Morning. A tool supplier that equips pipeline contractors wants an orbital pipe milling machine from us, about 150 a year. It sits on the outside of a pipe, drives itself round and parts the pipe with a saw blade or mills its edge. The pipes are already in the line, so there's no open end to slide anything over. One machine has to cover everything from 250 to 3,000 mm diameter. Crews lift it on with a small hoist, so keep it under 110 kg, not counting anything that is made up for one pipe size.

Give it 1.5 kW at the motor, from 400 V, 50 Hz, three phases. They work on gas lines, so the motor must be increased safety, class T3. It takes their own high-speed steel blades, 160 to 220 mm, and milling cutters up to 4.8 kg, all with the 32 mm keyed bore to DIN 138. They want 15 to 30 m/min at the teeth and about 40 mm/min of travel round the pipe. A 200 blade must get through a 30 mm wall on any pipe in the range, and every blade should lift clear of the pipe before the start. Sawing round the biggest pipe takes about four hours without a stop. Milling at full power lasts half an hour.

It works in every position, upside down included, outdoors on wet, rusty pipe, with coolant mist from the site. It must not run away downhill when the power fails, and blocked travel mustn't wreck the drive. The cut has to end where it began, so the crew needs a way to correct any wander. One person sets the depth by hand and it has to stay put. Contractors do their own repairs, so bearings, seals and the like must be standard items.

## Design

**Holding on to any pipe from 250 to 3,000**

The range of diameters decides the layout. A split ring track would guide the cut well, but every pipe size needs its own ring, and one for 3,000 mm with a 50 x 20 section weighs about 75 kg. Two roller chains round the pipe, made up to length, do the same job and come apart for transport. I take duplex chain 10B-2. It lies still on the pipe while two sprockets on the carriage walk along it.

Driving the running wheels instead would be simpler. I estimate 15 kN on the front pair, which at a friction of 0.15 gives 2.2 kN, and lifting the machine's own weight takes about 1.3 kN of that on a 700 pipe. The chains wrap the pipe and should hold about 3.9 kN there.

The carriage is two 12 mm plates, 228 apart, joined by two cross tubes. The front wheels, 110 in diameter, sit on the feed axis. The rear wheels, 70 in diameter, hang on two brackets that bolt to a row of eight holes at 46 pitch, three at a time, so there are six wheelbases. Each machine has a second pair of brackets for pipes below 320, which holds the rear wheels 20 nearer the front ones and 10 lower; axles, wheels and idlers move over to it. The model that follows has the first pair fitted, and BRACKET_PAIR changes it for the second. The left rear wheel runs on a journal 1.5 off centre. Turning the axle raises or lowers that wheel and steers the carriage, and an M30 nut between the plates locks it.

Each chain needs its own spring, because rust and an oval pipe change the length it needs as the carriage travels. A coil of 9.5 wire, compressed 19 mm at about 255 N/mm, gives close to 5 kN, with 6 mm of stroke each way. Its tube turns on a left-hand and a right-hand eyebolt to take up slack, and a pin in a slot stands level with a groove when the load is right.

**One motor for cut and travel**

A second motor for the travel would be another increased-safety motor with its own cable. One motor that drives both also fixes the feed per turn.

1.5 kW at 2,860 rpm is 5 N m. For 15 to 30 m/min I want about 35 rpm, a ratio near 82. A worm stage alone would need 82 teeth, a wheel of 246 mm at module 3, while a 200 blade cuts 30 deep only with the spindle within 70 mm of the pipe. So a planetary stage of 3.4 goes ahead of a 24-tooth worm wheel, 81.6 in all. At two thirds efficiency the spindle gets 5 x 81.6 x 0.67 = 270 N m.

With a 160 blade that is 3.4 kN at the teeth, acting 128 mm outside the middle of the left bearings. Just inside them, at the step down to 35 mm, that force bends the spindle with about 90 MPa. A stall at 600 N m gives about 200 MPa. Neither figure counts the main wheel's own push between the bearings or the two keyways under it, so the spindle's strength isn't shown yet: bending, notch and fatigue at those keyways have to be worked out before release, with the longer arbor. The worm's thrust is 270 / 0.036 = 7.5 kN, so a pair of steep taper bearings 31305 takes it both ways.

For the travel, a two-start worm on the spindle drives 16 teeth, and a single-start worm on that shaft drives 28, which makes 224. Sixteen sprocket teeth pay out 254 mm a turn, so the carriage moves 1.13 mm per spindle turn, or 39.7 mm/min. The last worm has a lead angle of 4.8 degrees and locks itself at any friction above 0.083.

The first bronze wheel of that train is only clamped between a shoulder and a pinned ring, by seven disc springs at 5.8 kN. At a friction of 0.1 it slips at 2 x 0.1 x 5.8 kN x 13.5 mm = 16 N m. After the last worm that is about 200 N m on the feed shaft, or 2.5 kN a chain. The shaft's 22 mm ends see 96 MPa of shear if one side takes it all, before the keyway's notch is counted.

**Depth without breaking the gear train**

A head on slides would need a telescoping drive to the sprockets. Instead the gear case swings about the feed shaft itself, so every gear stays in mesh at any depth. Its trunnions turn in bronze bushes in the plates, cut from bought ones of 45 x 50, and the front wheels idle on the same trunnions, so their load bypasses the shaft.

An M20 screw swings the head from 4.7 to 49 degrees. Two M12 studs then pinch the plates at 142 mm radius. At 60 N m each pulls about 25 kN, so 2 x 25 kN x 0.15 x 0.142 m holds 1,065 N m. The cutter asks for at most 3.4 kN x 0.165 m = 560 N m. The travel's reaction on the gear case can add 200 before the clutch slips, which makes 760 without the head's weight. A stall can ask for more, and then the screw backs the clamps up.

**Oil in a case that turns over**

A vent would leak once an orbit, so the case is closed. Two lip seals divide it into the main oil room, a greased room for the worm's thrust bearings, and the planetary stage with its own oil. Otherwise the planets would run dry whenever the motor points up. Covers seat metal to metal with O-rings, and shims set the bearing play. The lid and both faces of the planetary housing are bedded in bought sealant, since gaskets would be one more spare of ours.

**Making 150 a year**

This volume pays for sand patterns but not for dies. The gear case is sand-cast iron with its bearing seats bored in line. The lid and guard are sand-cast aluminium and the planetary housing is turned aluminium, which saves mass. Plates, brackets and tension arms are laser-cut S355, with their fits machined afterwards. The arms and the cross tubes' flanges are welded first and reamed after, so distortion doesn't reach those holes.

The spindle and feed shaft are turned 42CrMo4, tempered and ground. Worms are case-hardened 16MnCr5 and polished. The bronze wheels are turned with a throat, their teeth are milled to the worm's envelope, and each pair is run in.

Motor, bearings, seals, chains, keys, mist valve and nozzles are bought. The 10 m motor cable hangs free without a slip ring. One turn round a 3,000 pipe uses 9.4 m of it, so the crew lays half a turn backwards first. A thin hose feeds the mist valve, and two flexible lines go on to the guard. The longer one has slack for opening it.

**Building and servicing it**

The clutch shaft goes into the case first and stays drawn back until the feed wheel is in. Then come the feed shaft and trunnions, the feed worm and main wheel with the spindle passed through them, the main worm, the planetary stage, the motor and the lid. The plates close over the trunnions, the tension arms go on from the front, and wheels and sprockets follow from outside. The spindle's seal sits in its cover from outside and comes out through a window in the left plate, with the spindle in place.

**Check against the brief**

- Pipes of 250 to 3,000: met in reach, by six axle positions and chains made up to length. Grip at full torque is missed, by the sums at the end, and needs the strips described there, on a 700 pipe too; they are to be tested.
- Every position, wet pipe and mist: the closed case and its seals are meant for it; to be tested.
- Mass: met, 95 kg without chains, of 110 allowed.
- Cutting speed: met, 17.6 m/min with a 160 blade and 24.2 with a 220.
- Travel: met, 39.7 mm/min at the chain's pitch line and 37.5 on the surface of a 250 pipe.
- 30 mm wall with a 200 blade: met. The worst case is the 3,000 pipe, where the spindle stands 66 above the surface and the blade reaches 34 deep.
- Blades lift clear: met, by calculation. With the first pair of brackets the spindle stands 105 above a 250 pipe at full lift. A 200 blade clears it; a 220 needs a pipe of about 320 or more and, where two axle positions would do, the shorter one. On smaller pipes the second pair tips the carriage until the spindle stands 112 above a 250 pipe, and a 220 clears it by 2.
- Cutters to DIN 138, up to 4.8 kg: met up to 30 wide, the length of the arbor, and missed beyond; a solid 160 disc of 4.8 kg is already 32. Wider ones must be recessed for the nut, and the guard leaves 36 beside a cutter of 160. Arbor and guard must grow to the buyer's widest cutter, at the cost of more bending in the spindle.
- Motor supply and safety class: met by the bought motor.
- Four hours' sawing, half an hour at full power: to be tested. I estimate 45 minutes at full power for a 55 K rise, and no limit below 0.6 kW.
- No runaway: the worm locks the drive if its friction in oil stays above 0.083, but the hold also depends on the chains' grip. To be tested under vibration and on wet pipe.
- Blocked travel: the clutch slips at 200 N m, which must rise for full cuts on the smallest pipes; to be set and tested on the bench.
- Tracking: adjustable by 1.5 mm either way at one wheel; to be tested.
- Depth by hand: met by the screw, which at 2.5 kN takes about 0.2 x 2.5 kN x 20 mm = 10 N m on its crank. Holding it: 1,065 N m of clamping against 760 from cutter and travel, by calculation; the head's weight and the higher clutch setting are still to be added, and the hold is to be tested under vibration.
- Standard wearing parts: met for rolling bearings, shaft seals, O-rings, chains, pivot bushes, sealant and the depth screw's thrust washers. Missed for the depth screw's nut, which is ours, as are the sprockets and bronze wheels. A catalogue nut must replace it, but an M20 one is 33 across its corners and the tube that holds ours is 32, so tube and housing have to be redrawn round it. May the sprockets and bronze wheels stay our spares?

The weakest point is grip. On a 700 pipe about 2.6 kN is left for the cut, while a 180 blade at full torque can push with 3 kN. On a 250 pipe I expect only about 1.1 kN, so cuts there must be light and the chains made up short. To carry the 1.6 kN of weight and 3.4 of cut there, each chain must lie on a strip of rubber-faced belting round the pipe; teeth would notch a gas line. With 6 kN in each chain over 98 degrees of pipe, 2 x 6 x (1 - e^(-0.32 x 1.7)) = 5.0 kN, so the strip must prove a friction above 0.32 on wet pipe with the mist on. The clutch slips at about the same pull, so it must be set higher and the feed shaft's ends checked for it. The chain also wraps each drive sprocket by only about 18 to 31 degrees on a 700 pipe, so the tooth gaps have the steepest flanks that ISO 606 allows. By my sums they hold 4.0 kN a chain as drawn, but only 2.6 with the eyebolts right out, so the higher clutch setting must be checked against a jumping chain as well.

The main wheel's teeth are close to their limit at a stall, by my estimate: 97 MPa at the roots, of 100. That stays open until the bought motor's stall torque is known; above 600 N m at the spindle, the wheel needs a wider rim or a stronger bronze. And there is no lever to disengage the travel: the carriage moves while the blade plunges, so the cut ramps in.

**Still to be drawn before release**

The strips under the chains, higher clutch setting, longer arbor and guard, and catalogue nut for the depth screw aren't yet in the model that follows. All four hold up its release. The strips need their friction proved first, and a thickness and a joint that pass under the drive sprockets, where the chain leaves about 7 free. The clutch setting follows from the pull they hold. The arbor waits for the width of the buyer's widest cutter.

design.py (build123d, millimetres) builds the pieces and their assembly, and ends with product, the parts list, where each made piece names the folder of its shop programs. Its other words: bodies: what moves as one, the first standing still; joins: how the copies of a body hold; joints: a tree, each at 0 in the pose drawn; stops: copies that meet at the end of a range; loops: pins that close a linkage; couples: gears, screws, belts and cables; springs: their two ends; cables: drawn only; order: each copy with the way it comes from, and how far; show: about six seconds of the product at work; stands: false if it is held, hung or bolted down; mounted: what a wall, door or bench holds; yearly: how many are made in a year; spec: the ratings, loads, sizes and flows of such a product; drives: what moves each axis; tools: tool points with their payload. Part 1 of 4:

FILE: design.py
"""Chain-mounted orbital pipe milling machine, 1.5 kW, for pipes of 250 to 3,000.

Carriage and gear head both have their origin on the feed shaft: x along the pipe, y toward the motor, z away from the pipe.
Flat pieces lie in XY; round pieces stand along Z, and keep the carriage's or head's coordinate along their axis.
"""

import functools
import math

from build123d import *


# ---------------------------------------------------------------- geometry helpers


def polar(radius, angle, about=(0, 0)):
    return (about[0] + radius * math.cos(math.radians(angle)), about[1] + radius * math.sin(math.radians(angle)))


def bearing_of(a, b):
    return math.degrees(math.atan2(b[1] - a[1], b[0] - a[0]))


def swung(point, angle, about=(0, 0)):
    return polar(math.hypot(*point), bearing_of((0, 0), point) + angle, about)


def bolt_circle(d, count, start=0, about=(0, 0)):
    return [polar(d / 2, start + 360 * k / count, about) for k in range(count)]


def steps(z, *rows):
    """One side of a turned piece, from z on: (diameter, to z), or (diameter, diameter, to z) for a taper."""
    points = []
    for *d, end in rows:
        points += [p for p in ((d[0] / 2, z), (d[-1] / 2, end)) if p not in points]
        z = end
    return points


def profile(outside, inside=None, edge=0.5):
    """The half section (r, z) of a turned piece, with its square outer edges chamfered."""
    ring = outside + (inside or [(0, outside[0][1]), (0, outside[-1][1])])[::-1]
    points = []
    for k, p in enumerate(ring):
        before, after = ring[k - 1], ring[(k + 1) % len(ring)]
        a, b = Vector(*before) - Vector(*p), Vector(*after) - Vector(*p)
        square = p[0] > 0 and abs(a.dot(b)) < 1e-6 and b.cross(a).Z > 0
        if square and edge and min(a.length, b.length) > 2.2 * edge:
            points += [(round(p[0] + v.X * edge, 4), round(p[1] + v.Y * edge, 4)) for v in (a.normalized(), b.normalized())]
        else:
            points.append(p)
    return points


def ring_profile(d, bore, z0, z1, edge=0.5):
    return profile(steps(z0, (d, z1)), steps(z0, (bore, z1)) if bore else None, edge)


def half_section(points):
    return Face(Wire.make_polygon([(r, 0, z) for r, z in points]))


def wrap(circles):
    """A taut line round circles (x, y, r), anticlockwise; r < 0 for one outside the loop. Gives each circle's first angle and sweep."""
    normals = [bearing_of(a, b) - math.degrees(math.acos((a[2] - b[2]) / math.dist(a[:2], b[:2]))) for a, b in zip(circles, circles[1:] + circles[:1])]
    return [(normals[k - 1], (normals[k] - normals[k - 1]) % 360 - 360 * (c[2] < 0)) for k, c in enumerate(circles)]


def outline(circles, shrink=0.0):
    """The face inside that line."""
    arcs = [[polar(r - shrink, first + sweep * t, (x, y)) for t in (0, 0.5, 1)] for (x, y, r), (first, sweep) in zip(circles, wrap(circles))]
    return Face(Wire([e for a, b in zip(arcs, arcs[1:] + arcs[:1]) for e in (Edge.make_three_point_arc(*a), Edge.make_line(a[2], b[0]))]))


def across(x, at=(0, 0), side=1, spin=0):
    """Stands a piece with its Z along the pipe (side -1: toward the cutter), its X turned by spin from the lengthwise direction."""
    return Plane((x, *at), (0, *polar(1, spin)), (side, 0, 0)).location


def along(x, y, z, way=1, spin=0):
    """Stands a piece with its Z lengthwise."""
    return Location((x, y, z), (-90 * way, 0, 0)) * Rot(Z=spin)


PITCH = {5: 0.8, 6: 1, 8: 1.25, 10: 1.5, 12: 1.75, 14: 2, 20: 2.5}  # ISO 261 coarse threads
CLEARANCE = {5: 5.5, 6: 6.6, 8: 8.4, 10: 11, 12: 12.2}
HEAD_ROOM = {5: 9.5, 6: 11}  # counterbores for ISO 4762


def drill_depth(d, depth):
    return depth + 3 * PITCH[d]


def tapped_hole(d, depth):
    Hole(d / 2, depth)
    Hole((d - PITCH[d]) / 2, drill_depth(d, depth))


KEY_DEPTH = {6: (3.5, 2.8), 8: (4, 3.3), 10: (5, 3.3)}  # DIN 6885: in shaft and hub, by the key's width
ARBOR_KEY_DEPTH = {8: (5, 2.8)}  # DIN 138, for milling cutters
TAB_DEPTH = {4: (1.7, 1.5), 5: (2.2, 2)}  # DIN 5406: the slot in the thread, and the lock washer's inner tab


def key_seat(key, shaft_d, depths=KEY_DEPTH, side=1):
    """A key's seat on the +X side of a shaft, or on the -X side."""
    width, _, length, middle = key
    with BuildSketch(Plane((side * (shaft_d / 2 - depths[width][0]), 0, middle), (0, 0, 1), (side, 0, 0))) as slot:
        SlotOverall(length, width)
    extrude(slot.sketch, amount=shaft_d, mode=Mode.SUBTRACT)


def keyway(width, bore, depths=KEY_DEPTH, side=1):
    """A keyway on the +X side of a bore, or on the -X side."""
    Box(bore / 2 + depths[width][1], width, 1000, align=(Align.MIN if side > 0 else Align.MAX, Align.CENTER, Align.CENTER), mode=Mode.SUBTRACT)


# ---------------------------------------------------------------- sizes: frame

PIPE_D, PIPE_WALL, PIPE_ENDS = 700, 10, (-480, 480)  # wall and length
CARRIAGE_TILT, HEAD_ANGLE = 80, 7
HEAD_RANGE = (4.7, 49)  # the spindle stands 55 to 112 above this pipe
RUN = 0.05  # play of a running fit, taken off the shaft
PRESS = 0.04
K5 = 0.012  # a shaft is this much over its rolling bearing's bore
G6, N7 = 0.015, 0.025  # where the outer ring turns, the axle and the wheel's bore are this much under the bearing's sizes
CIRCLIP = {25: (23.9, 1.2, 3, 4.4), 40: (37.5, 1.75, 4.4, 6)}  # DIN 471: groove, thickness, back and lugs, by the shaft's diameter
BEARINGS = {"32008": (40, 68, 19), "32007": (35, 62, 18), "32005": (25, 47, 15), "31305": (25, 62, 18.25), "30204": (20, 47, 15.25), "30202": (15, 35, 11.75),  # ISO 355
            "RNA 4905": (30, 42, 17), "6208": (40, 80, 18), "6205": (25, 52, 15)}  # ISO 1206 and ISO 15
CONE_W = {"32008": 19, "32007": 18, "32005": 15, "31305": 17, "30204": 14, "30202": 11}
WHEEL_RING, CLUTCH_RING = (40, 50, 2.5), (15, 21, 1.5)  # DIN 988 S: hardened support rings, the shoulders of a drive wheel's bearing and of the clutch shaft's rear cone

PLATE_IN, PLATE_T, PLATE_TOP = 114, 12, 125
PLATE_OUT = PLATE_IN + PLATE_T
FRONT_TUBE, REAR_TUBE = (-105, 98), (550, 93)
ARM_PIVOT, DEPTH_PIVOT = (-120, -22), (442, 52)
# A stud in each end of the case runs in a curved slot of the plate, which its nut pinches against a washer on the case: 1,000 N m at 60 N m on the nuts.
CLAMP_AT = (142, 3)  # on the head; low on its arc, so that the slot ends inside the plate
CLAMP_THREAD, CLAMP_STUD, CLAMP_WASHER = (12, 18), (15, 30), (13, 24, 2.5)  # the stud's two ends; ISO 7089
CLAMP_SEAT, CLAMP_SEAT_D = PLATE_IN - CLAMP_WASHER[2], 25
SPARE_HOLES, SPARE_D = [(498, 66), (547, 65), (593, 65)], 10
ROW_START, ROW_ANGLE, ROW_PITCH, ROW_COUNT, ROW_THREAD = (192, 35), 7, 46, 8, 12
ROW = [polar(k * ROW_PITCH, ROW_ANGLE, ROW_START) for k in range(ROW_COUNT)]
AXLE_POSITION = 3  # of six: pipes of 600 to 800
PLATE_OUTLINE = [(*ARM_PIVOT, 22), (0, 4, 40), (120, 27, 38), (195, -14, -30), (413, 32, -10), (*DEPTH_PIVOT, 22), (472, 37, -10), (597, 64, 16), (*REAR_TUBE, PLATE_TOP - REAR_TUBE[1]), (-113, PLATE_TOP - 22, 22),
                 (-193, 55, -60)]  # the front edge is hollowed behind the spring tube
WINDOW_W, STOP_BOSS_D = 54, 48  # the blind cover's boss stops the head at both ends of the window
SEAL_WINDOW_W = 60  # the left window lets the spindle's seal out
DATA_PLATE, DATA_PLATE_AT, DATA_RIVET_GRID, DATA_RIVET = (74, 52, 0.5), (179, 94), (66, 44), (2.5, 6, 4.6, 1.6)  # on the right plate; the rivet's shank and head, ISO 8746
DATA_RIVETS = [(DATA_PLATE_AT[0] + u * DATA_RIVET_GRID[0] / 2, DATA_PLATE_AT[1] + v * DATA_RIVET_GRID[1] / 2) for u in (1, -1) for v in (1, -1)]
TICK_R, TICK_LENGTHS, TICK_STEP, TICK_W, TICK_DEPTH = 115, (9, 5), 5, 0.36, 0.3
PIVOT_D, PIVOT_BUSH_D = 45, 50
TUBE_D, TUBE_WALL, FLANGE_T, SPIGOT_D, TUBE_PCD = 50, 4, 15, 34, 48
TUBE_HALF = PLATE_IN - FLANGE_T
TUBE_SCREWS, TUBE_THREAD_DEPTH, SINK = bolt_circle(TUBE_PCD, 4, 45), 9.5, 11.2  # countersink for ISO 10642
TUBE_DOWEL, TUBE_DOWELS, DOWEL_DEPTH = (6, 20), bolt_circle(46, 2), 10  # two a flange carry the spring's 240 N m with 5.3 of their 13 kN, and the spigot its pull
PLATE_DOWELS = [(x + u, y + v) for x, y in (FRONT_TUBE, REAR_TUBE) for u, v in TUBE_DOWELS]
FLANGE_D, FLANGE_BEAD = 58, 3
TUBE_FLANGE = profile(steps(TUBE_HALF - 6, (TUBE_D - 2 * TUBE_WALL - 0.4, TUBE_HALF), (FLANGE_D - 2 * FLANGE_BEAD, FLANGE_D, TUBE_HALF + FLANGE_BEAD), (FLANGE_D, PLATE_IN), (SPIGOT_D - RUN, PLATE_OUT + 1)),
                      steps(TUBE_HALF - 6, (26, PLATE_OUT + 1)))
LUG_T, LUG_REACH, LUG_ANGLE, LUG_R, LUG_X = 10, 49, 150, 14, (-94, -32, 32, 94)
EYE_ROD_AT = polar(LUG_REACH, LUG_ANGLE, FRONT_TUBE)

# ---------------------------------------------------------------- sizes: running gear and chains

CHAIN_PITCH, ROLLER_D, CHAIN_INNER, STRAND_PITCH, LINK_H = 15.875, 10.16, 9.65, 16.59, 14.7  # ISO 606 10B-2
INNER_PLATE, OUTER_PLATE, WAIST_R, CHAIN_PIN_D, CHAIN_PIN_L = 1.8, 1.6, 12, 5.08, 36.2
TEETH, TOOTH_W, SPROCKET_D, SPROCKET_OUT = 16, 9, 89, 185.5
# The chain wraps the drive sprocket by only 18 to 31 deg on this pipe, so the gaps have the steepest flanks of ISO 606. They hold until the slack strand
# falls to 0.18 to 0.26 of the tight one: 4.0 kN a chain as set here, 3.3 with the eyebolts 18 out and 2.6 right out. The clutch slips at 2.46.
GAP_SEAT_R, GAP_HALF_ANGLE, GAP_FLANK_R = 5.2, 67, 30
PITCH_R = CHAIN_PITCH / 2 / math.sin(math.pi / TEETH)
CHAIN_X = SPROCKET_OUT - (STRAND_PITCH + TOOTH_W) / 2
AXLE_D, AXLE_END, WASHER_D, WASHER_T, END_THREAD = 25, 180.5, 40, 4, (10, 20)
BUSH_D, DRIVE_WHEEL_D, REAR_WHEEL_D = 32, 110, 70
BRACKET_OUT = PLATE_OUT + PLATE_T
BRACKET_PAIR = 1  # of two: the second holds the rear wheels 20 nearer the front ones and 10 lower, for pipes below 320
BRACKET_WHEEL, BRACKET_IDLER = {1: (-37.5, -63), 2: (-58.6, -70.5)}[BRACKET_PAIR], (46, -54)  # from the middle bolt
BRACKET_OUTLINE = [(*BRACKET_WHEEL, 27), (*BRACKET_IDLER, 22), (ROW_PITCH, 0, 18), (-ROW_PITCH, 0, 18)]
RUNNING_AXLE_AT = swung(BRACKET_WHEEL, ROW_ANGLE, ROW[AXLE_POSITION])
REAR_IDLER_AT = swung(BRACKET_IDLER, ROW_ANGLE, ROW[AXLE_POSITION])
# All four wheels run on sealed ball bearings. On this pipe they carry 7.4 kN in front and 3 behind; at the worst 11.2 and 5.8, of static ratings of 19 and 7.8.
# The drive wheels idle on the trunnions, so their load passes by the feed shaft
WHEEL_BEARING_X, WHEEL_TREAD, WHEEL_HUB_D, WHEEL_LIP_D, TRUNNION_END = 130, (133, 145), 92, 72, 153
WHEEL_HUB = (PLATE_OUT + 1, WHEEL_BEARING_X + BEARINGS["6208"][2])
REAR_BEARING_X, REAR_TREAD, REAR_HUB_D, REAR_LIP_D = BRACKET_OUT + 3, (143, 154), 57, 46
REAR_HUB = (BRACKET_OUT + 1, REAR_BEARING_X + BEARINGS["6205"][2])
WHEEL_COLLAR_D, WHEEL_COLLAR_END, INNER_RING_D, COLLAR_PIN, COLLAR_PIN_X = 45, 172, 32, (6, 45), 164
# The running axle's journal on the cutter's side is eccentric: turning the axle lifts or lowers that wheel, and steers the carriage.
# Its hexagon and its nut lie between the plates, away from the chains, and take spanners from above with the head raised.
# The nut draws the axle's collar against the left bracket while the hexagon is held: 80 N m on it hold 50 against the wheel's 9
ECCENTRIC, RUNNING_AXLE_D, RUNNING_AXLE_END, AXLE_COLLAR, M30_NUT = 1.5, 28, 174, (38, 2.5), (46, 12)
TRACK_THREAD, TRACK_NUT_X, TRACK_HEX, TRACK_HEX_X = (30, 1.5, -117, -96), -112, 24, (-70, -50)
TRACK_MARKS, TRACK_MARK_D = (0, 8.5), 4  # two holes in its end show which way the eccentric points
SHORT_BUSH, AXLE_BUSH_X = (AXLE_D, BUSH_D + PRESS, 20), REAR_BEARING_X - 20.5  # the axle's other end floats in a bush
SPROCKET_BORE, SPROCKET_IN, IDLER_IN = 22, TRUNNION_END + 0.5, BRACKET_OUT + 0.5


def sprocket_profile(z0, bore, floor):
    """Two rows of teeth with tapered tips, a hub, and a recess for the end washer."""
    rows = []
    for end in (SPROCKET_OUT - STRAND_PITCH, SPROCKET_OUT):
        rows += [(31, end - TOOTH_W), (SPROCKET_D / 2 - 5, end - TOOTH_W), (SPROCKET_D / 2, end - TOOTH_W + 1.5), (SPROCKET_D / 2, end - 1.5), (SPROCKET_D / 2 - 5, end), (31, end)]
    return profile(steps(z0, (44, rows[0][1])) + rows[1:-1], steps(z0, (bore, floor), (WASHER_D + 1, SPROCKET_OUT)))


DRIVE_SPROCKET = sprocket_profile(SPROCKET_IN, SPROCKET_BORE, AXLE_END)
IDLER = sprocket_profile(IDLER_IN, BUSH_D, AXLE_END - 0.5)
DRIVE_WHEEL = profile(steps(WHEEL_HUB[0], (WHEEL_HUB_D, WHEEL_TREAD[0]), (DRIVE_WHEEL_D, WHEEL_TREAD[1]), (WHEEL_HUB_D, WHEEL_HUB[1])), steps(WHEEL_HUB[0], (WHEEL_LIP_D, WHEEL_BEARING_X), (BEARINGS["6208"][1] - N7, WHEEL_HUB[1])))
REAR_WHEEL = profile(steps(REAR_HUB[0], (REAR_HUB_D + 5, REAR_TREAD[0]), (REAR_WHEEL_D, REAR_TREAD[1]), (REAR_HUB_D, REAR_HUB[1])), steps(REAR_HUB[0], (REAR_LIP_D, REAR_BEARING_X), (BEARINGS["6205"][1] - N7, REAR_HUB[1])))
WHEEL_COLLAR = profile(steps(REAR_HUB[1], (INNER_RING_D, REAR_HUB[1] + 1), (WHEEL_COLLAR_D, WHEEL_COLLAR_END)), steps(REAR_HUB[1], (AXLE_D + RUN, WHEEL_COLLAR_END)))
TRACKING_SPACER = ring_profile(44, TRACK_THREAD[0] + 0.2, -PLATE_OUT, TRACK_NUT_X)
END_WASHER = ring_profile(WASHER_D, CLEARANCE[10], 0, WASHER_T)


def both_ends(middle_d, *rows):
    """A shaft that is alike at both ends: the middle's diameter, then the steps outward, the first being where the middle ends."""
    half = steps(0, (middle_d, rows[0]), *rows[1:])[1:]
    return [(r, -z) for r, z in half[::-1]] + half


AXLE_COLLAR_X = -BRACKET_OUT - AXLE_COLLAR[1]
RUNNING_AXLE = [(AXLE_COLLAR[0], -BRACKET_OUT), (BUSH_D - RUN, -PLATE_OUT - 1), (TRACK_THREAD[0], TRACK_THREAD[3] - 1), (TRACK_THREAD[0], RUNNING_AXLE_D, TRACK_THREAD[3]), (RUNNING_AXLE_D, AXLE_BUSH_X - 1), (AXLE_D - G6, RUNNING_AXLE_END)]
ECCENTRIC_JOURNAL = [(AXLE_D - G6, -REAR_BEARING_X), (INNER_RING_D, AXLE_COLLAR_X)]
IDLER_AXLE = ring_profile(AXLE_D - RUN, 0, -AXLE_END, AXLE_END)

# The pipe touches both pairs of wheels.
_span, _r1, _r2 = math.hypot(*RUNNING_AXLE_AT), (PIPE_D + DRIVE_WHEEL_D) / 2, (PIPE_D + REAR_WHEEL_D) / 2
PIPE_AT = polar(_r1, bearing_of((0, 0), RUNNING_AXLE_AT) - math.degrees(math.acos((_r1**2 + _span**2 - _r2**2) / (2 * _r1 * _span))))
CHAIN_R, PIPE_HEIGHT = (PIPE_D + LINK_H) / 2, PIPE_D / 2 + LINK_H
TRACK_SPIN = bearing_of(PIPE_AT, RUNNING_AXLE_AT) - 90  # the eccentric stands at the middle of its lift
REAR_WHEELS_AT = (RUNNING_AXLE_AT, polar(ECCENTRIC, TRACK_SPIN, RUNNING_AXLE_AT))

# ---------------------------------------------------------------- sizes: tensioners

ARM_ANGLE, ARM_T, ARM_IDLER, ARM_EYE = 188.25, 10, (75, 0), (131, -8)
ARM_GAP, ARM_BOSS_R = 1.2, 21  # the gap on each side of the side plate is room for rolled plate and for welding
ARM_X = (17, PLATE_IN - ARM_GAP - ARM_T, PLATE_OUT + ARM_GAP)  # inner plate, link, outer plate
# Plates and link are cut back on the spring tube's side: it clears them and the side plate by 3 or more at every setting and stroke.
ARM_BELLY = (ARM_IDLER[0], 3)
ARM_OUTLINE = [(0, 0, ARM_BOSS_R), (*ARM_IDLER, 20), (106, -48, -30), (*ARM_EYE, 14), (*ARM_BELLY, 22)]
LINK_OUTLINE = [(0, 0, ARM_BOSS_R), (*ARM_BELLY, ARM_BOSS_R)]
TENSION_IDLER_AT, LOWER_EYE_AT = swung(ARM_IDLER, ARM_ANGLE, ARM_PIVOT), swung(ARM_EYE, ARM_ANGLE, ARM_PIVOT)
ARM_AXLE_D, PIN_D, WELD_PLAY = 25, 14, 0.3  # the overhung idlers bend the tension axle with 280 MPa on this pipe, and with 620 on the smallest at the spring's stop
CLIP = {8: (16, 1), 10: (20, 1.2), 12: (23, 1.3)}  # DIN 6799: outside and thickness, by the groove's diameter
EYE_X, EYE_W, EYE_BALL = 110.5, 22, 28


def clipped_pin(d, groove, z0, z1):
    """A pin with a clip groove outside each of z0 and z1."""
    w = CLIP[groove][1] + 0.05
    return profile(steps(z0 - w - 3, (d, z0 - w), (groove, z0), (d, z1), (groove, z1 + w), (d, z1 + w + 3)), edge=0.3)


def circlip_groove(shaft_d, z):
    groove, t = CIRCLIP[shaft_d][:2]
    return [(groove, z + t + 0.1)]


ARM_OUT = ARM_X[2] + ARM_T + 0.8
ROD_CLIP, PIN_CLIPS = EYE_X + EYE_W / 2 + 0.3, (ARM_X[0] - 0.8, ARM_OUT)
TENSION_AXLE = profile(both_ends(ARM_AXLE_D - RUN, ARM_OUT, *circlip_groove(ARM_AXLE_D, ARM_OUT), (ARM_AXLE_D - RUN, ARM_OUT + 4.5)), edge=0.3)
EYE_ROD = clipped_pin(PIN_D - RUN, 10, -ROD_CLIP, ROD_CLIP)
EYE_PIN = clipped_pin(PIN_D - RUN, 10, *PIN_CLIPS)
EYE_SPACER, ARM_SLEEVE = (20, 2.5, ARM_X[0] + ARM_T + 0.5, EYE_X - EYE_W / 2 - 0.5), (35, 4, ARM_X[0] + ARM_T, ARM_X[1])  # tubes: diameter, wall, from, to
# The idler's axle is tempered, not welded: it is pressed into the link, and the outer plate onto it, each against its collar.
# It is bent with 220 MPa on this pipe, and with 480 on the smallest at the spring's stop; it yields at 900.
ARM_AXLE_STEPS = [(AXLE_D - RUN, ARM_X[1]), (AXLE_D + PRESS, ARM_X[1] + ARM_T), (30, ARM_X[2]), (AXLE_D + PRESS, ARM_X[2] + ARM_T), (AXLE_D - RUN, AXLE_END)]
ARM_AXLE = profile(steps(ARM_X[0] - 3, *ARM_AXLE_STEPS))

# The spring tube's sizes run from the upper eye
SPRING_SPAN = math.dist(EYE_ROD_AT, LOWER_EYE_AT)
EYE_THREAD, EYE_SHANK, EYE_NECK = 14, 62, 19
CAN_D, CAN_BORE, CAN_Z, CAN_FLOOR, CAN_THREAD = 60, 54, (40, 139), 133, (56, 1.5, 10)
STEM_D, PISTON_Z, STEM_THREAD = 28, (56, 64, 160), 28
POINTER_D, POINTER_Z, SPRING_STROKE = 5, sum(PISTON_Z[:2]) / 2, (-6, 6)  # past the groove it pays out 6 of chain; weld beads are ground off, and on oval pipe the tube is turned to follow
POINTER_SLOT = (SPRING_STROKE[0] - 0.5, SPRING_STROKE[1] + 0.5)  # the piston stops on the cap and the floor, before the pin does
CAP_HEX, CAP_Z = 36, (26, 34, PISTON_Z[0] + SPRING_STROKE[0])
SPRING_WIRE, SPRING_D, SPRING_COILS, SPRING_FREE, SPRING_FITTED = 9.5, 52.5, 4, 88, CAN_FLOOR - PISTON_Z[1]  # 5 kN at the groove, and 4.9 in the chain; 6.5 kN at the stop
SPRING_GRADE = "EN 10270-2 FDSiCr, 1660 MPa"  # oil-tempered wire
SPRING_TUBE = profile(steps(CAN_Z[0], (CAN_D, POINTER_Z - 1.5), (CAN_D - 1.6, POINTER_Z + 1.5), (CAN_D, CAN_Z[1] - 3), (CAN_D, CAN_D - 6, CAN_Z[1])),
                      steps(CAN_Z[0], (CAN_THREAD[0], CAN_Z[0] + CAN_THREAD[2]), (CAN_THREAD[0] + 0.4, CAN_Z[0] + CAN_THREAD[2] + 3), (CAN_BORE, CAN_FLOOR), (STEM_D, CAN_Z[1])))
SPRING_CAP = profile(steps(CAP_Z[0], (41, CAP_Z[1]), (CAN_D, CAN_Z[0]), (CAN_THREAD[0] - 2.4, CAN_Z[0] + 3), (CAN_THREAD[0], CAP_Z[2])), steps(CAP_Z[0], (EYE_THREAD, CAP_Z[2])))
PISTON = profile(steps(PISTON_Z[0], (CAN_BORE - 0.3, PISTON_Z[1]), (STEM_D + 3, CAN_FLOOR - SPRING_STROKE[1]), (STEM_D - 0.2, PISTON_Z[2])), steps(PISTON_Z[0], (EYE_THREAD + 2, PISTON_Z[2] - STEM_THREAD), (EYE_THREAD, PISTON_Z[2])))
POINTER_L, POINTER_IN = 16, 14.5

# ---------------------------------------------------------------- sizes: gear head

SPINDLE_AT, WORM_X, FEED_X = (83, 18), -18, 41
MAIN_MODULE, MAIN_TEETH, MAIN_SHIFT, MAIN_CENTRES = 3, 24, 0.5, 60
FEED_MODULE, FEED_CENTRES, CLUTCH_TEETH, FEED_TEETH, FEED_STARTS = 2.5, 50, 16, 28, 2
PLANET_MODULE, SUN_TEETH, PLANET_TEETH, RING_TEETH = 1.5, 30, 21, 72
WORM_Z = SPINDLE_AT[1] + MAIN_CENTRES
SPINDLE_R, SLANT = math.hypot(*SPINDLE_AT), bearing_of((0, 0), SPINDLE_AT)
MAIN_WORM_D = 2 * MAIN_CENTRES - MAIN_MODULE * (MAIN_TEETH + 2 * MAIN_SHIFT)
FEED_WORM_D = 2 * FEED_CENTRES - FEED_MODULE * CLUTCH_TEETH
LAST_WORM_D = 2 * FEED_CENTRES - FEED_MODULE * FEED_TEETH
PLANET_PCD = PLANET_MODULE * (SUN_TEETH + PLANET_TEETH)
PLANET_RATIO = 1 + RING_TEETH / SUN_TEETH
WORM_BACKLASH, SPUR_BACKLASH, THROAT = 0.3, 0.1, 0.4  # a worm wheel's rim stands 0.4 modules above its throat
HOB_ADDENDUM, ROOT_ROUND = 1.15, 0.38  # in modules
# Worm stages: module, teeth, shift, the worm's diameter and its starts (negative: left-handed).
# By DIN 3996 the main wheel's flanks see 530 MPa at 270 N m, of the 670 that CuSn12Ni2 bears for 1,500 hours at full power; a stall shears its roots with 97 MPa, of 100.
MAIN_STAGE = (MAIN_MODULE, MAIN_TEETH, MAIN_SHIFT, MAIN_WORM_D, 1)
CLUTCH_STAGE = (FEED_MODULE, CLUTCH_TEETH, 0, FEED_WORM_D, -FEED_STARTS)
FEED_STAGE = (FEED_MODULE, FEED_TEETH, 0, LAST_WORM_D, 1)
# The lid and both faces of the planetary housing are bedded in flange sealant.
# Every cover is screwed down metal to metal, with an O-ring on its spigot. Each shaft's play, 0.03 to 0.08, is measured
# with the cover tight, and set by steel shims that come in steps of 0.05.
SHIM = 0.5
O_RING, O_GROOVE, O_LAND = 1.5, (2, 1.2), 1.5  # the O-ring's cord; its groove's width and depth, and how far that lies from the flange
SHIMS = {"Spindle shim": (55, 68), "Cup shim": (50, 62), "Feed shim": (37, 47)}  # DIN 988


def seat(bearing):
    return BEARINGS[bearing][0] + K5


def o_ring_bore(bearing):
    return BEARINGS[bearing][1] - 2 * O_RING


def spigot(bearing, groove_z, end):
    """A cover's spigot in a bearing's bore, with its O-ring's groove from groove_z on."""
    bore = BEARINGS[bearing][1]
    return (bore - RUN, groove_z), (bore - 2 * O_GROOVE[1], groove_z + O_GROOVE[0]), (bore - RUN, end)


CASE_HALF, CASE_TOP, CASE_Y, CASE_WALL, CASE_INNER, CASE_CEILING, DRAFT = 113.5, 110, (38, 158), 7, 100, 93, 1.1
CASE_STOCK, LID_STOCK, GUARD_STOCK = 3, 2.5, 2.7  # on the castings' machined faces
CASE_OUTLINE = [(0, 0, 48.5), (*SPINDLE_AT, 52.5), (CASE_Y[1] - 12.5, 2, 14), (CASE_Y[1] - 8.5, CASE_TOP + 12, 10), (64, CASE_TOP + 12, 10)]
OPENING_X, OPENING_Y = (-88, 85), (55, 142)
COVER_SEAT = CASE_HALF - 10
COVER_GROOVE = COVER_SEAT - O_LAND - O_GROOVE[0]
SPINDLE_COVER_D, SPINDLE_SCREWS = 92, bolt_circle(80, 6, 30)
TRUNNION_D, TRUNNION_SCREWS = 72, bolt_circle(60, 4, 45)
COVER_THREAD = (5, 10)
# The spindle's left pair stands face to face and locates it; the right pair stands back to back and floats in its bore.
LEFT_BEARINGS, RIGHT_BEARINGS, FEED_BEARINGS = (-98, -60), (58, 99), (83, 98)
RIGHT_GAP = (RIGHT_BEARINGS[0] + BEARINGS["32007"][2], RIGHT_BEARINGS[1] - BEARINGS["32007"][2])  # room for both cages, which stand out past the cups' backs
SPIGOT_END = FEED_BEARINGS[1] + SHIM
LEFT_BOSS_END, RIGHT_BOSS_END, SHOULDER_D, FEED_BOSS_END, CLAMP_BOSS = -55, 61, 57, 82, (26, 30)
WORM_BOSS, WORM_BOSS_END, WORM_SCREWS = 63, -14, bolt_circle(53, 4, 45)
SLANT_BOSS, SLANT_BOSS_END, SLANT_SCREWS = 67, -55, bolt_circle(57, 4, 45)
WORM_BLEND, SLANT_BLEND = 4, 6
SLANT_SEAT, SLANT_SEAT_BOSS, SLANT_RELIEF = (136, 149), 48, (28, 3)
COVER_T, COVER_SPIGOT = 6, 5.5
NECK_D, HOUSING_D, RING_D, CHAMBER_D = 108, 144, 120, 84
FLANGE_Y, NECK_END, MOTOR_FACE, MOTOR_SPIGOT = (210, 218), 221, 284, 110
FLANGE_BACK_D, MOTOR_SCREWS, MOTOR_STUD = 116, bolt_circle(131, 6, 30), (12, 80)
# A pair of steep taper bearings at the rear takes the main worm's 7.5 kN of thrust both ways; its front end slides into a needle bearing.
REAR_BEARINGS, REAR_SHOULDER_D, FRONT_SHOULDER_D = (163, 199.5), 52, 38
REAR_CONES = [sum(REAR_BEARINGS) / 2 + way * CONE_W["31305"] for way in (-1, 1)]
# The head turns over once an orbit, so two seals part it into three rooms, none of which can drain: the case with its oil, the thrust pair
# packed with grease, and the planetary stage with 0.3 litres of its own, which reach the planets whether the motor points up or down.
WORM_SEAL, CARRIER_SEAL = (32, REAR_SHOULDER_D, 7), (38, 52, 7)
WORM_SEAL_BACK = REAR_BEARINGS[0] - 3  # DIN 5418: room for the inner bearing's cage
PLANET_PLUG_Y, PLANET_PLUG_ANGLE, PLANET_PLUG_FACE, PLUG_SPOT_D = 268, 60, 69, 23  # on the pipe's side
WORM_FRONT = WORM_BOSS_END + COVER_SPIGOT
FRONT_SHOULDER = WORM_FRONT + BEARINGS["RNA 4905"][2] + 0.1
CHAMBER_FLOOR = REAR_BEARINGS[1] + SHIM
RETAINER_SCREWS, RETAINER_T = bolt_circle(73, 4, 45), 6
# The case has no vent, as it turns over. It is filled with 1.7 litres, and dipped, through its plug with the motor pointing down.
# Duty: S2 45 min at full power, which warms the head by 55 K; a saw cut of up to 0.6 kW may run without a pause. The 1.2 litres of air
# in the case then rise by 0.25 bar, of the 0.5 that seals to DIN 3760 hold at these speeds.
PLUG_THREAD, PLUG_BOSS, PLUG_FACE, PLUG_X, PLUG_ANGLE = (16, 1.5), 28, -52, -12, 45
CASE_PLATE, CASE_PLATE_AT = (50, 15, 0.5), (78, 88)  # the rating plate; along the pipe, and up the front wall
LID_SCREWS = [(-98, 47), (-42, 47), (28, 47), (95, 47), (-98, 101), (95, 101), (-98, 149.5), (-42, 149.5), (52, 149.5)]
LID_THREAD = (6, 11)
SLANT_AXIS = Rot(X=SLANT) * along(FEED_X, 0, FEED_CENTRES)
WORM_AXIS = along(WORM_X, 0, WORM_Z)
PLUG_AXIS = Rot(X=-PLUG_ANGLE) * along(PLUG_X, 0, 0)
PLANET_PLUG = Rot(Z=PLANET_PLUG_ANGLE) * Location((PLANET_PLUG_FACE, 0, PLANET_PLUG_Y), (0, 90, 0))
FRONT_WALL = Rot(X=wrap(CASE_OUTLINE)[0][0] - 90) * Pos(WORM_X, 0, CASE_OUTLINE[0][2]) * Rot(Y=DRAFT) * Pos(X=-WORM_X)

# Keys to DIN 6885 A: width, height, length, and their middle along the shaft.
MOTOR_KEY, CARRIER_KEY = (8, 7, 40, 259), (6, 6, 20, 218.5)
SPINDLE_KEY = (10, 8, 100, -4)  # two, opposite; counted as one and a half, they press the bronze hub with 60 MPa, and with 135 at a stall
CUTTER_KEY, FEED_KEY, SPROCKET_KEY = (8, 7, 32, -203), (8, 7, 56, FEED_X), (6, 6, 25, 166.5)

ARBOR_D, ARBOR_X, ARBOR_THREAD, SPINDLE_NOSE, CUTTER_RING_D = 32, (-222, -192), (30, 1.5, -221.5), -234.5, 47  # milling arbor to DIN 138, rings to DIN 2084; its collar stands beyond the chain, and a 42 cutter is dished for the nut
# Shim, cover and seal all pass over the collar, with the spindle in place. The seal sits in the cover from outside, and is renewed through the plate's window.
COLLAR_D, SPINDLE_SEAL, SEAL_LAND = 44, (45, 58, 7), -118
BLADE_D, BLADE_T, BLADE_TEETH = 180, 4, 60
RING_W = (ARBOR_X[1] - ARBOR_X[0] - BLADE_T) / 2
BLADE_X = ARBOR_X[0] + RING_W
SPINDLE_D, SEAL_D = BEARINGS["32007"][0], SPINDLE_SEAL[0]
SPINDLE = profile(steps(SPINDLE_NOSE, (ARBOR_THREAD[0], ARBOR_THREAD[2]), (ARBOR_THREAD[0] - 2.4, ARBOR_THREAD[2] + 3), (ARBOR_D - 0.02, ARBOR_X[1]), (COLLAR_D, SEAL_LAND - 2), (COLLAR_D, SEAL_D, SEAL_LAND), (SEAL_D, LEFT_BEARINGS[0]),
                        (seat("32008"), LEFT_BEARINGS[1] - 0.5), (seat("32007"), RIGHT_BEARINGS[1] - 0.5)))
CUTTER_RING = ring_profile(CUTTER_RING_D, ARBOR_D, 0, RING_W)
MAIN_HUB, MAIN_RIM = (WORM_X - 36, WORM_X + 26), (WORM_X - 16, WORM_X + 16)
CONE_ABUTMENT = {"32008": 46, "32007": 41}  # DIN 5418: what bears on a cone's small face stays inside its cage
SPINDLE_SPACER = ring_profile(CONE_ABUTMENT["32008"], SPINDLE_D + 0.1, LEFT_BEARINGS[1], MAIN_HUB[0])  # faced on assembly to centre the wheel under its worm
CONE_SPACER = ring_profile(CONE_ABUTMENT["32007"], SPINDLE_D + 0.1, *RIGHT_GAP)
CUP_SPACER = ring_profile(BEARINGS["32007"][1] - 0.1, 54, RIGHT_GAP[0], RIGHT_GAP[1] - SHIM)


def gear_blank(module, teeth, rim, bore, hub=None, hub_d=0):
    rows = [(hub_d, rim[0])] * bool(hub and hub[0] < rim[0]) + [(module * (teeth + 2), rim[1])] + [(hub_d, hub and hub[1])] * bool(hub and hub[1] > rim[1])
    z0, z1 = hub or rim
    return profile(steps(z0, *rows), steps(z0, (bore, z1)))


MAIN_WHEEL = gear_blank(MAIN_MODULE, MAIN_TEETH + 2 * (MAIN_SHIFT + THROAT), MAIN_RIM, SPINDLE_D + 0.04, MAIN_HUB, 58)
FEED_WORM_Z, FEED_WORM_HUB = (FEED_X - 16, FEED_X + 16), 50
FEED_WORM = profile(steps(MAIN_HUB[1], (FEED_WORM_HUB, FEED_WORM_Z[0]), (FEED_WORM_D + 2 * FEED_MODULE, FEED_WORM_Z[1]), (FEED_WORM_HUB, RIGHT_BEARINGS[0])), steps(MAIN_HUB[1], (SPINDLE_D + 0.04, RIGHT_BEARINGS[0])))
SEAL_SEAT = CASE_HALF - 0.3 - SPINDLE_SEAL[2]
SEAL_COVER = profile(steps(SPIGOT_END, *spigot("32008", COVER_GROOVE, COVER_SEAT), (SPINDLE_COVER_D - 0.3, CASE_HALF - 0.3)), steps(SPIGOT_END, (SHIMS["Spindle shim"][0], SEAL_SEAT), (SPINDLE_SEAL[1], CASE_HALF - 0.3)), 0.3)
BLIND_COVER = profile(steps(SPIGOT_END, *spigot("32007", COVER_GROOVE, COVER_SEAT), (SPINDLE_COVER_D - 0.3, CASE_HALF - 0.3), (STOP_BOSS_D, 122)), steps(SPIGOT_END, (54, 108), (30, 116)) + [(0, 116), (0, 122)], 0.3)
COVER_SCREW_SEAT = COVER_SEAT + 4.4

FEED_SHAFT_D, FEED_HUB, FEED_RIM = 30, (FEED_X - 29, FEED_X + 29), (FEED_X - 11, FEED_X + 11)
FEED_SHAFT_END = AXLE_END - 0.5
FEED_SHAFT = profile(steps(-FEED_SHAFT_END, (SPROCKET_BORE - 0.02, -SPROCKET_IN), (AXLE_D - RUN, -FEED_BEARINGS[1] - 1), (seat("32005"), -FEED_BEARINGS[0]), (FEED_SHAFT_D, FEED_HUB[0] - 6), (36, FEED_HUB[0]), (FEED_SHAFT_D - 0.02, FEED_BEARINGS[0] - 0.5),
                           (seat("32005"), FEED_BEARINGS[1] + 1), (AXLE_D - RUN, SPROCKET_IN), (SPROCKET_BORE - 0.02, FEED_SHAFT_END)))
FEED_WHEEL_D, FEED_HUB_D, FEED_BEVEL = FEED_MODULE * (FEED_TEETH + 2 + 2 * THROAT), 46, (62, 2)  # the rim's sides are bevelled, so the teeth don't end in thin edges
FEED_WHEEL = profile(steps(FEED_HUB[0], (FEED_HUB_D, FEED_RIM[0]), (FEED_BEVEL[0], FEED_WHEEL_D, FEED_RIM[0] + FEED_BEVEL[1]), (FEED_WHEEL_D, FEED_RIM[1] - FEED_BEVEL[1]), (FEED_WHEEL_D, FEED_BEVEL[0], FEED_RIM[1]), (FEED_HUB_D, FEED_HUB[1])),
                     steps(FEED_HUB[0], (FEED_SHAFT_D, FEED_HUB[1])))
FEED_SPACER = ring_profile(35, FEED_SHAFT_D + 0.1, FEED_HUB[1], FEED_BEARINGS[0])
SHAFT_BUSH_Z = TRUNNION_END - SHORT_BUSH[2]  # a bush in the trunnion's end carries the feed shaft next to its sprocket
WHEEL_BORE = BEARINGS["6208"][0]
FEED_SEAL, FEED_SEAL_FLOOR = (AXLE_D - RUN, 37, 7), 111  # DIN 3760: its back lies on the floor of the trunnion's seat, its open side faces the oil
TRUNNION = profile(steps(SPIGOT_END, *spigot("32005", COVER_GROOVE, COVER_SEAT), (TRUNNION_D - 0.3, PLATE_IN - 0.1), (PIVOT_D - 3 * RUN, WHEEL_BEARING_X - WHEEL_RING[2]),
                         (WHEEL_BORE - G6, WHEEL_HUB[1]), *circlip_groove(WHEEL_BORE, WHEEL_HUB[1]), (WHEEL_BORE - G6, TRUNNION_END)),
                   steps(SPIGOT_END, (FEED_SEAL[1], FEED_SEAL_FLOOR), (AXLE_D + 1, SHAFT_BUSH_Z), (BUSH_D, TRUNNION_END)), 0.3)

LOCK_NUTS = {20: (1, 32, 6, 4), 25: (1.5, 38, 7, 5)}  # DIN 981 KM 4 and KM 5, by the thread: pitch, outside, height and slots
LOCK_WASHERS = {20: (1, 36), 25: (1.25, 42)}  # DIN 5406 MB 4 and MB 5: thickness and outside
CLUTCH_BORE, CLUTCH_HUB, LAST_WORM_Z = 20, (round(SPINDLE_R) - 12.5, round(SPINDLE_R) + 12.5), (-19, 19)
CLUTCH_RIM, CLUTCH_FACE_D = (CLUTCH_HUB[0] + 3.5, CLUTCH_HUB[1] - 3.5), 34
# Seven discs in series, each pressed from a cone of 0.9, give 5.8 kN over 4.2 of travel: the clutch slips at 16 N m, or 200 on the feed shaft,
# and 0.1 of wear takes 2% off that. It is run in, set and locked on the bench, and is not reset in service.
PRESSURE_T, DISC_SPRING, DISC_COUNT = 10, (40, 20.4, 2.25, 0.3), 7
DISC_Z, DISC_H = CLUTCH_HUB[1] + PRESSURE_T, sum(DISC_SPRING[2:])
CLUTCH_WASHER_Z = DISC_Z + DISC_COUNT * DISC_H
CLUTCH_PIN, CLUTCH_PIN_IN, CLUTCH_PIN_Z = (6, 8), 4.5, CLUTCH_HUB[1] + 4.5  # it turns the pressure ring, so the nut carries no torque
SLANT_FRONT = SLANT_BOSS_END + COVER_SPIGOT + SHIM
SLANT_REAR = SLANT_SEAT[1] - BEARINGS["30202"][2]
CLUTCH_SHOULDER = SLANT_REAR - CLUTCH_RING[2]  # a plain collar beyond the thread takes the last worm's 5.7 kN of thrust, with 90 MPa
CLUTCH_THREAD, CLUTCH_TAB_SLOT = (CLUTCH_BORE, LOCK_NUTS[CLUTCH_BORE][0], 123.5, 133.5), (4, 0, 15, 130.5)
CLUTCH_SHAFT = profile(steps(SLANT_FRONT, (seat("30204"), SLANT_FRONT + BEARINGS["30204"][2]), (26, -30), (22, LAST_WORM_Z[0]), (LAST_WORM_D + 2 * FEED_MODULE, LAST_WORM_Z[1]), (22, CLUTCH_HUB[0] - 6), (CLUTCH_FACE_D, CLUTCH_HUB[0]),
                             (CLUTCH_BORE - RUN, CLUTCH_THREAD[2] - 2.3), (CLUTCH_BORE - RUN, CLUTCH_BORE - RUN - 0.6, CLUTCH_THREAD[2] - 2),
                             (CLUTCH_BORE - 1.6, CLUTCH_THREAD[2]), (CLUTCH_BORE, CLUTCH_THREAD[3] - 0.7), (CLUTCH_BORE, CLUTCH_BORE - 1.4, CLUTCH_THREAD[3]),
                             (CLUTCH_BORE - 1.4, CLUTCH_SHOULDER), (seat("30202"), SLANT_SEAT[1])))
CLUTCH_WHEEL = gear_blank(FEED_MODULE, CLUTCH_TEETH + THROAT, CLUTCH_RIM, CLUTCH_BORE, CLUTCH_HUB, CLUTCH_FACE_D)  # a lower rim, to pass through the front bearing's bore
PRESSURE_RING = profile(steps(CLUTCH_HUB[1], (CLUTCH_FACE_D + 1, CLUTCH_HUB[1] + 4), (DISC_SPRING[0] + 2, DISC_Z)), steps(CLUTCH_HUB[1], (CLUTCH_BORE + 0.1, DISC_Z)))


def end_cover(d, bearing):
    return profile(steps(-COVER_T, (d, 0), *spigot(bearing, O_LAND, COVER_SPIGOT)), [(0, -COVER_T), (0, 0)] + steps(0, (BEARINGS[bearing][1] - 8, COVER_SPIGOT)), 0.3)


WORM_COVER, CLUTCH_COVER = end_cover(WORM_BOSS, "RNA 4905"), end_cover(SLANT_BOSS, "30204")
MAIN_WORM_Z, WORM_JOURNAL = (SPINDLE_AT[0] - 25, SPINDLE_AT[0] + 25), (BEARINGS["RNA 4905"][0] - 0.02, WORM_FRONT - 1, FRONT_SHOULDER + 4)
CARRIER_BORE, CARRIER_Y = 22, (208, NECK_END + 1, NECK_END + 11)
WORM_THREAD, WORM_TAB_SLOT = (25, LOCK_NUTS[25][0], REAR_CONES[1] - 0.25), (5, 0, 15, 203.5)
WORM_SEAT_END, WORM_SEAL_LAND = WORM_THREAD[2] - 2.5, REAR_BEARINGS[0] - 12  # the seat ends under the outer cone, so the nut clamps both with all its thread
MAIN_WORM = profile(steps(WORM_JOURNAL[1], WORM_JOURNAL[::2], (34, MAIN_WORM_Z[0]), (MAIN_WORM_D + 2 * MAIN_MODULE, MAIN_WORM_Z[1]), (34, WORM_SEAL_LAND), (WORM_SEAL[0], REAR_CONES[0]), (seat("31305"), WORM_SEAT_END),
                          (WORM_THREAD[0] - 2.4, WORM_THREAD[2]), (WORM_THREAD[0], CARRIER_Y[0]), (CARRIER_BORE + 0.03, CARRIER_Y[2] - 2)))
CARRIER_SEAL_Y = (CARRIER_Y[0] + 3, CARRIER_Y[0] + 3 + CARRIER_SEAL[2])
RETAINER = profile(steps(CHAMBER_FLOOR, (CHAMBER_D - RUN, CHAMBER_FLOOR + RETAINER_T), (61, CARRIER_SEAL_Y[1])), steps(CHAMBER_FLOOR, (48, CARRIER_SEAL_Y[0]), (CARRIER_SEAL[1], CARRIER_SEAL_Y[1])))  # it and the carrier's key are bedded in sealant
CARRIER_LEAD_IN = 35  # DIN 3760: the hub enters its seal from the lip's side
CARRIER = profile(steps(CARRIER_Y[0], (CARRIER_LEAD_IN, CARRIER_SEAL[0], CARRIER_SEAL_Y[0]), (CARRIER_SEAL[0], CARRIER_Y[1]), (100, CARRIER_Y[2])), steps(CARRIER_Y[0], (CARRIER_BORE, CARRIER_Y[2])))
PLANET_PIN_D, NEEDLE, PLANET_WASHER = 12, (16, 10), (26, 1)  # drawn cup HK 1210; each planet runs between a hardened washer AS 1226 and its pin's hardened head
PLANET_Y = (CARRIER_Y[2] + PLANET_WASHER[1] + 0.2, CARRIER_Y[2] + PLANET_WASHER[1] + 18.2)
PLANET_BORE = NEEDLE[0] - PRESS
PLANET = gear_blank(PLANET_MODULE, PLANET_TEETH, PLANET_Y, PLANET_BORE)
PLANET_PIN = profile(steps(CARRIER_Y[1], (PLANET_PIN_D - 2 + PRESS, CARRIER_Y[2]), (PLANET_PIN_D - 0.02, PLANET_Y[1] + 0.3), (20, PLANET_Y[1] + 3.3)), edge=0.3)
MOTOR_SHAFT = (24, 50)  # IEC 60072, frame 90
SUN_RIM = (MOTOR_FACE - MOTOR_SHAFT[1], MOTOR_FACE - MOTOR_SHAFT[1] + 20)
SUN = gear_blank(PLANET_MODULE, SUN_TEETH, SUN_RIM, MOTOR_SHAFT[0] + 0.02, (SUN_RIM[0], MOTOR_FACE), 40)
SUN_SCREW_Y = 268
RING_Y, HOUSING_Y = (NECK_END + 1, 252), (FLANGE_Y[1], MOTOR_FACE)
RING_PIN, RING_PIN_R, RING_PIN_DEPTH, RING_SLOT = (5, 14), 56, 9, (5.2, 5)  # the pin holds the ring when the housing is warm
RING_GEAR = ring_profile(RING_D + 2 * PRESS, PLANET_MODULE * (RING_TEETH - 1.6), *RING_Y)
PLANET_HOUSING = profile(steps(HOUSING_Y[0], (HOUSING_D, HOUSING_Y[1])), steps(HOUSING_Y[0], (RING_D + 1, RING_Y[0] + 2), (RING_D, RING_Y[1]), (MOTOR_SPIGOT, HOUSING_Y[1])))
NECK_SPIGOT = RING_D + 1 - RUN

# The motor, from its flange.
FIN_D, FIN_CORE_D, FIN_Y, FIN_T, FIN_PITCH, SHIELD_L = 170, 140, (38, 172), 3.5, 11, 32
COWL_D, COWL_Y = 175, (168, 238)

BOX_W, BOX_Y, BOX_Z = 104, (80, 174), (112, 142)
GLAND_AT, NAME_PLATE, RATING_PLATE = (-6, 118), 72, (20, 50)
COWL_BADGE, COWL_BADGE_AT = 22, (-116, 200)  # across its flats; angle and height

LID_SEAT, LID_FLAT, LID_HIGH, LID_RAMP, LID_LEFT, LID_RIGHT = CASE_TOP, 123, 148, (-78, -50), -131, 112.5
LID_SCREW_SEAT = LID_SEAT + 6.5
HINGE_AT, HINGE_R, FORK_Y, FORK_END, FORK_ROOT = (-178, 140), 8, (57.5, 114.5), 128, -138
ARM_UNDER = HINGE_AT[1] - HINGE_R
LEVER_SEAT, LEVER_SPOT = CASE_Y[0] + 2.5, 18
RELIEF_X, RELIEF_R = (-PLATE_OUT - 2, -CASE_HALF), PLATE_TOP + 1.5  # the arm clears the left plate with the head fully raised
EAR_AT, EAR_R, EAR_T, EAR_SLOT, EAR_PIN_D, EAR_FACES = (190, 121), 10.5, 11, 18, 10, (71, 109)
EAR_CLIPS, EAR_FACE_Y = (EAR_FACES[0] - 0.2, EAR_FACES[1] + 0.2), EAR_AT[0] - 9
EAR_PIN = clipped_pin(EAR_PIN_D - RUN, 8, *EAR_CLIPS)

# ---------------------------------------------------------------- sizes: depth screw, from the foot of its upper pivot

DEPTH_X, DEPTH_OFFSET, DEPTH_LUG_T = 90, 33, 20
EAR_GAP = DEPTH_LUG_T + 1.6  # room for plate as rolled
EAR_POSED = swung(EAR_AT, HEAD_ANGLE)


def depth_span(head_angle):
    return math.sqrt(math.dist(swung(EAR_AT, head_angle), DEPTH_PIVOT) ** 2 - DEPTH_OFFSET**2)


DEPTH_ANGLE = bearing_of(EAR_POSED, DEPTH_PIVOT) - math.degrees(math.atan2(DEPTH_OFFSET, depth_span(HEAD_ANGLE)))
# While it plunges, the screw alone holds the head: 2.5 kN beside its axis bend its core with 180 MPa, so it has no undercut and runs in two bushes.
DEPTH_THREAD = 20
DEPTH_HOUSING_D, DEPTH_HOUSING_Z, DEPTH_WEB, DEPTH_RECESS = 44, (-18, 48), (-12, 22), 36
DEPTH_BUSH, THRUST_D, THRUST_T, DEPTH_COLLAR, DEPTH_END = (24, 15), 32, 1, 30, 242
DEPTH_HOUSING = profile(steps(DEPTH_HOUSING_Z[0], (DEPTH_HOUSING_D, DEPTH_HOUSING_Z[1])), steps(DEPTH_HOUSING_Z[0], (DEPTH_RECESS, DEPTH_WEB[0]), (DEPTH_BUSH[0], DEPTH_WEB[1]), (DEPTH_RECESS, DEPTH_HOUSING_Z[1])))
DEPTH_LUG = [(0, 0, 11), (DEPTH_OFFSET - DEPTH_HOUSING_D / 2 - 1, -10, 1), (DEPTH_OFFSET - DEPTH_HOUSING_D / 2 - 1, 30, 1)]
DEPTH_PLAY = 0.4  # the screw's end play between its collar and the set ring
SET_RING_Z, SET_RING_HEX, SET_RING_FLATS, SET_PIN, SET_PIN_Z = (-29, DEPTH_WEB[0] - THRUST_T - DEPTH_PLAY), 27, 11, (5, 26), -23.5
SQUARE, SQUARE_Z = 14, (-46, -30)  # to DIN 79, for a long-shanked hand crank: a loose tool, which is taken off for the cut
DEPTH_SCREW = profile(steps(SQUARE_Z[0], (DEPTH_THREAD - RUN, DEPTH_WEB[1] + THRUST_T), (THRUST_D, DEPTH_COLLAR), (DEPTH_THREAD, DEPTH_END)), edge=0.6)
SET_RING = ring_profile(31, DEPTH_THREAD, *SET_RING_Z)
THRUST_WASHER = (DEPTH_THREAD, 35, THRUST_T)  # AS 2035
NUT_NOSE = DEPTH_COLLAR + 2 + depth_span(HEAD_ANGLE) - depth_span(HEAD_RANGE[0])
NUT_TUBE_D, NUT_FLANGE, NUT_L, NUT_THREAD, WIPER = 32, 10, 44, (27, 1.5), (28, 4)
NUT_EYE, NUT_EYE_D, NUT_FLAT = round(depth_span(HEAD_ANGLE) - NUT_NOSE, 1), 16, 36  # from the nut's nose
DEPTH_NUT = profile(steps(0, (NUT_TUBE_D, NUT_FLANGE), (NUT_THREAD[0] - 2.4, NUT_FLANGE + 3), (NUT_THREAD[0], NUT_L)), steps(0, (WIPER[0], WIPER[1] + 0.5), (DEPTH_THREAD, NUT_L)))
NUT_TUBE_END, NUT_TUBE_BORE = NUT_EYE + 15, (22, DEPTH_END - DEPTH_COLLAR)
NUT_TUBE = profile(steps(NUT_FLANGE, (NUT_TUBE_D, NUT_TUBE_END)), steps(NUT_FLANGE, (NUT_THREAD[0], NUT_L + 3), (NUT_THREAD[0] - NUT_THREAD[1], NUT_L + 8), NUT_TUBE_BORE) + [(0, NUT_TUBE_BORE[1]), (0, NUT_TUBE_END)])
STUD_D, STUD_CLIP = 25, DEPTH_X - DEPTH_LUG_T / 2 - 0.3
DEPTH_STUD = profile(steps(STUD_CLIP - 4.35, (NUT_EYE_D - RUN, STUD_CLIP - 1.35), (12, STUD_CLIP), (NUT_EYE_D - RUN, DEPTH_X + DEPTH_LUG_T / 2 + 0.3), (32, PLATE_IN), (STUD_D - RUN, PLATE_OUT)))

# ---------------------------------------------------------------- sizes: guard and coolant kit

GUARD_X, GUARD_R, GUARD_WALL, GUARD_RIM, GUARD_DEPTH, GUARD_CROWN, GUARD_SKIRT = -165, 117, 4, 55, 76, 56, 12
GUARD_RANGE, TONGUE_BLEND = [0, 142], 4
GUARD_NOTCH = (22, 31)  # clears the drive sprocket
ARROW_PLATE, ARROW_PLATE_R = (26, 8, 0.5), 76  # it shows the blade's sense
TONGUE_Y, TONGUE_END, GUARD_HINGE, GUARD_PIN_HOLE = (FORK_Y[0] + 0.05, FORK_Y[1] - 0.05), 64, HINGE_AT[1] - SPINDLE_AT[1], 8.1
NOZZLES, NOZZLE_THREAD = [(55, -24), (0, -30)], (8, 1)  # angle round the spindle, depth from the rim
NOZZLE_REACH = 5  # the tips end flush with the guard's inside, so that they swing past a 220 blade
HOLDER_W, HOLDER_Y, HOLDER_Z, HOLDER_SCREWS = 18, (131, 188), (128, 150), (138, 151)
HOLDER_SCREW_Z = 140
ROD_D, ROD_END, ROD_SOCKET = 12, 417, 24
ROD_SCREW_Y = HOLDER_Y[1] - ROD_SOCKET / 2
ROD_AT = (LID_LEFT - HOLDER_W / 2, sum(HOLDER_Z) / 2)
COOLANT_ROD = ring_profile(ROD_D, 0, HOLDER_Y[1] - ROD_SOCKET, ROD_END)
VALVE_AT, VALVE_CLAMP, VALVE_TAIL, HOSE_SPRING = (-174, 372, ROD_AT[1] - 12), (22, 16), 62, 22
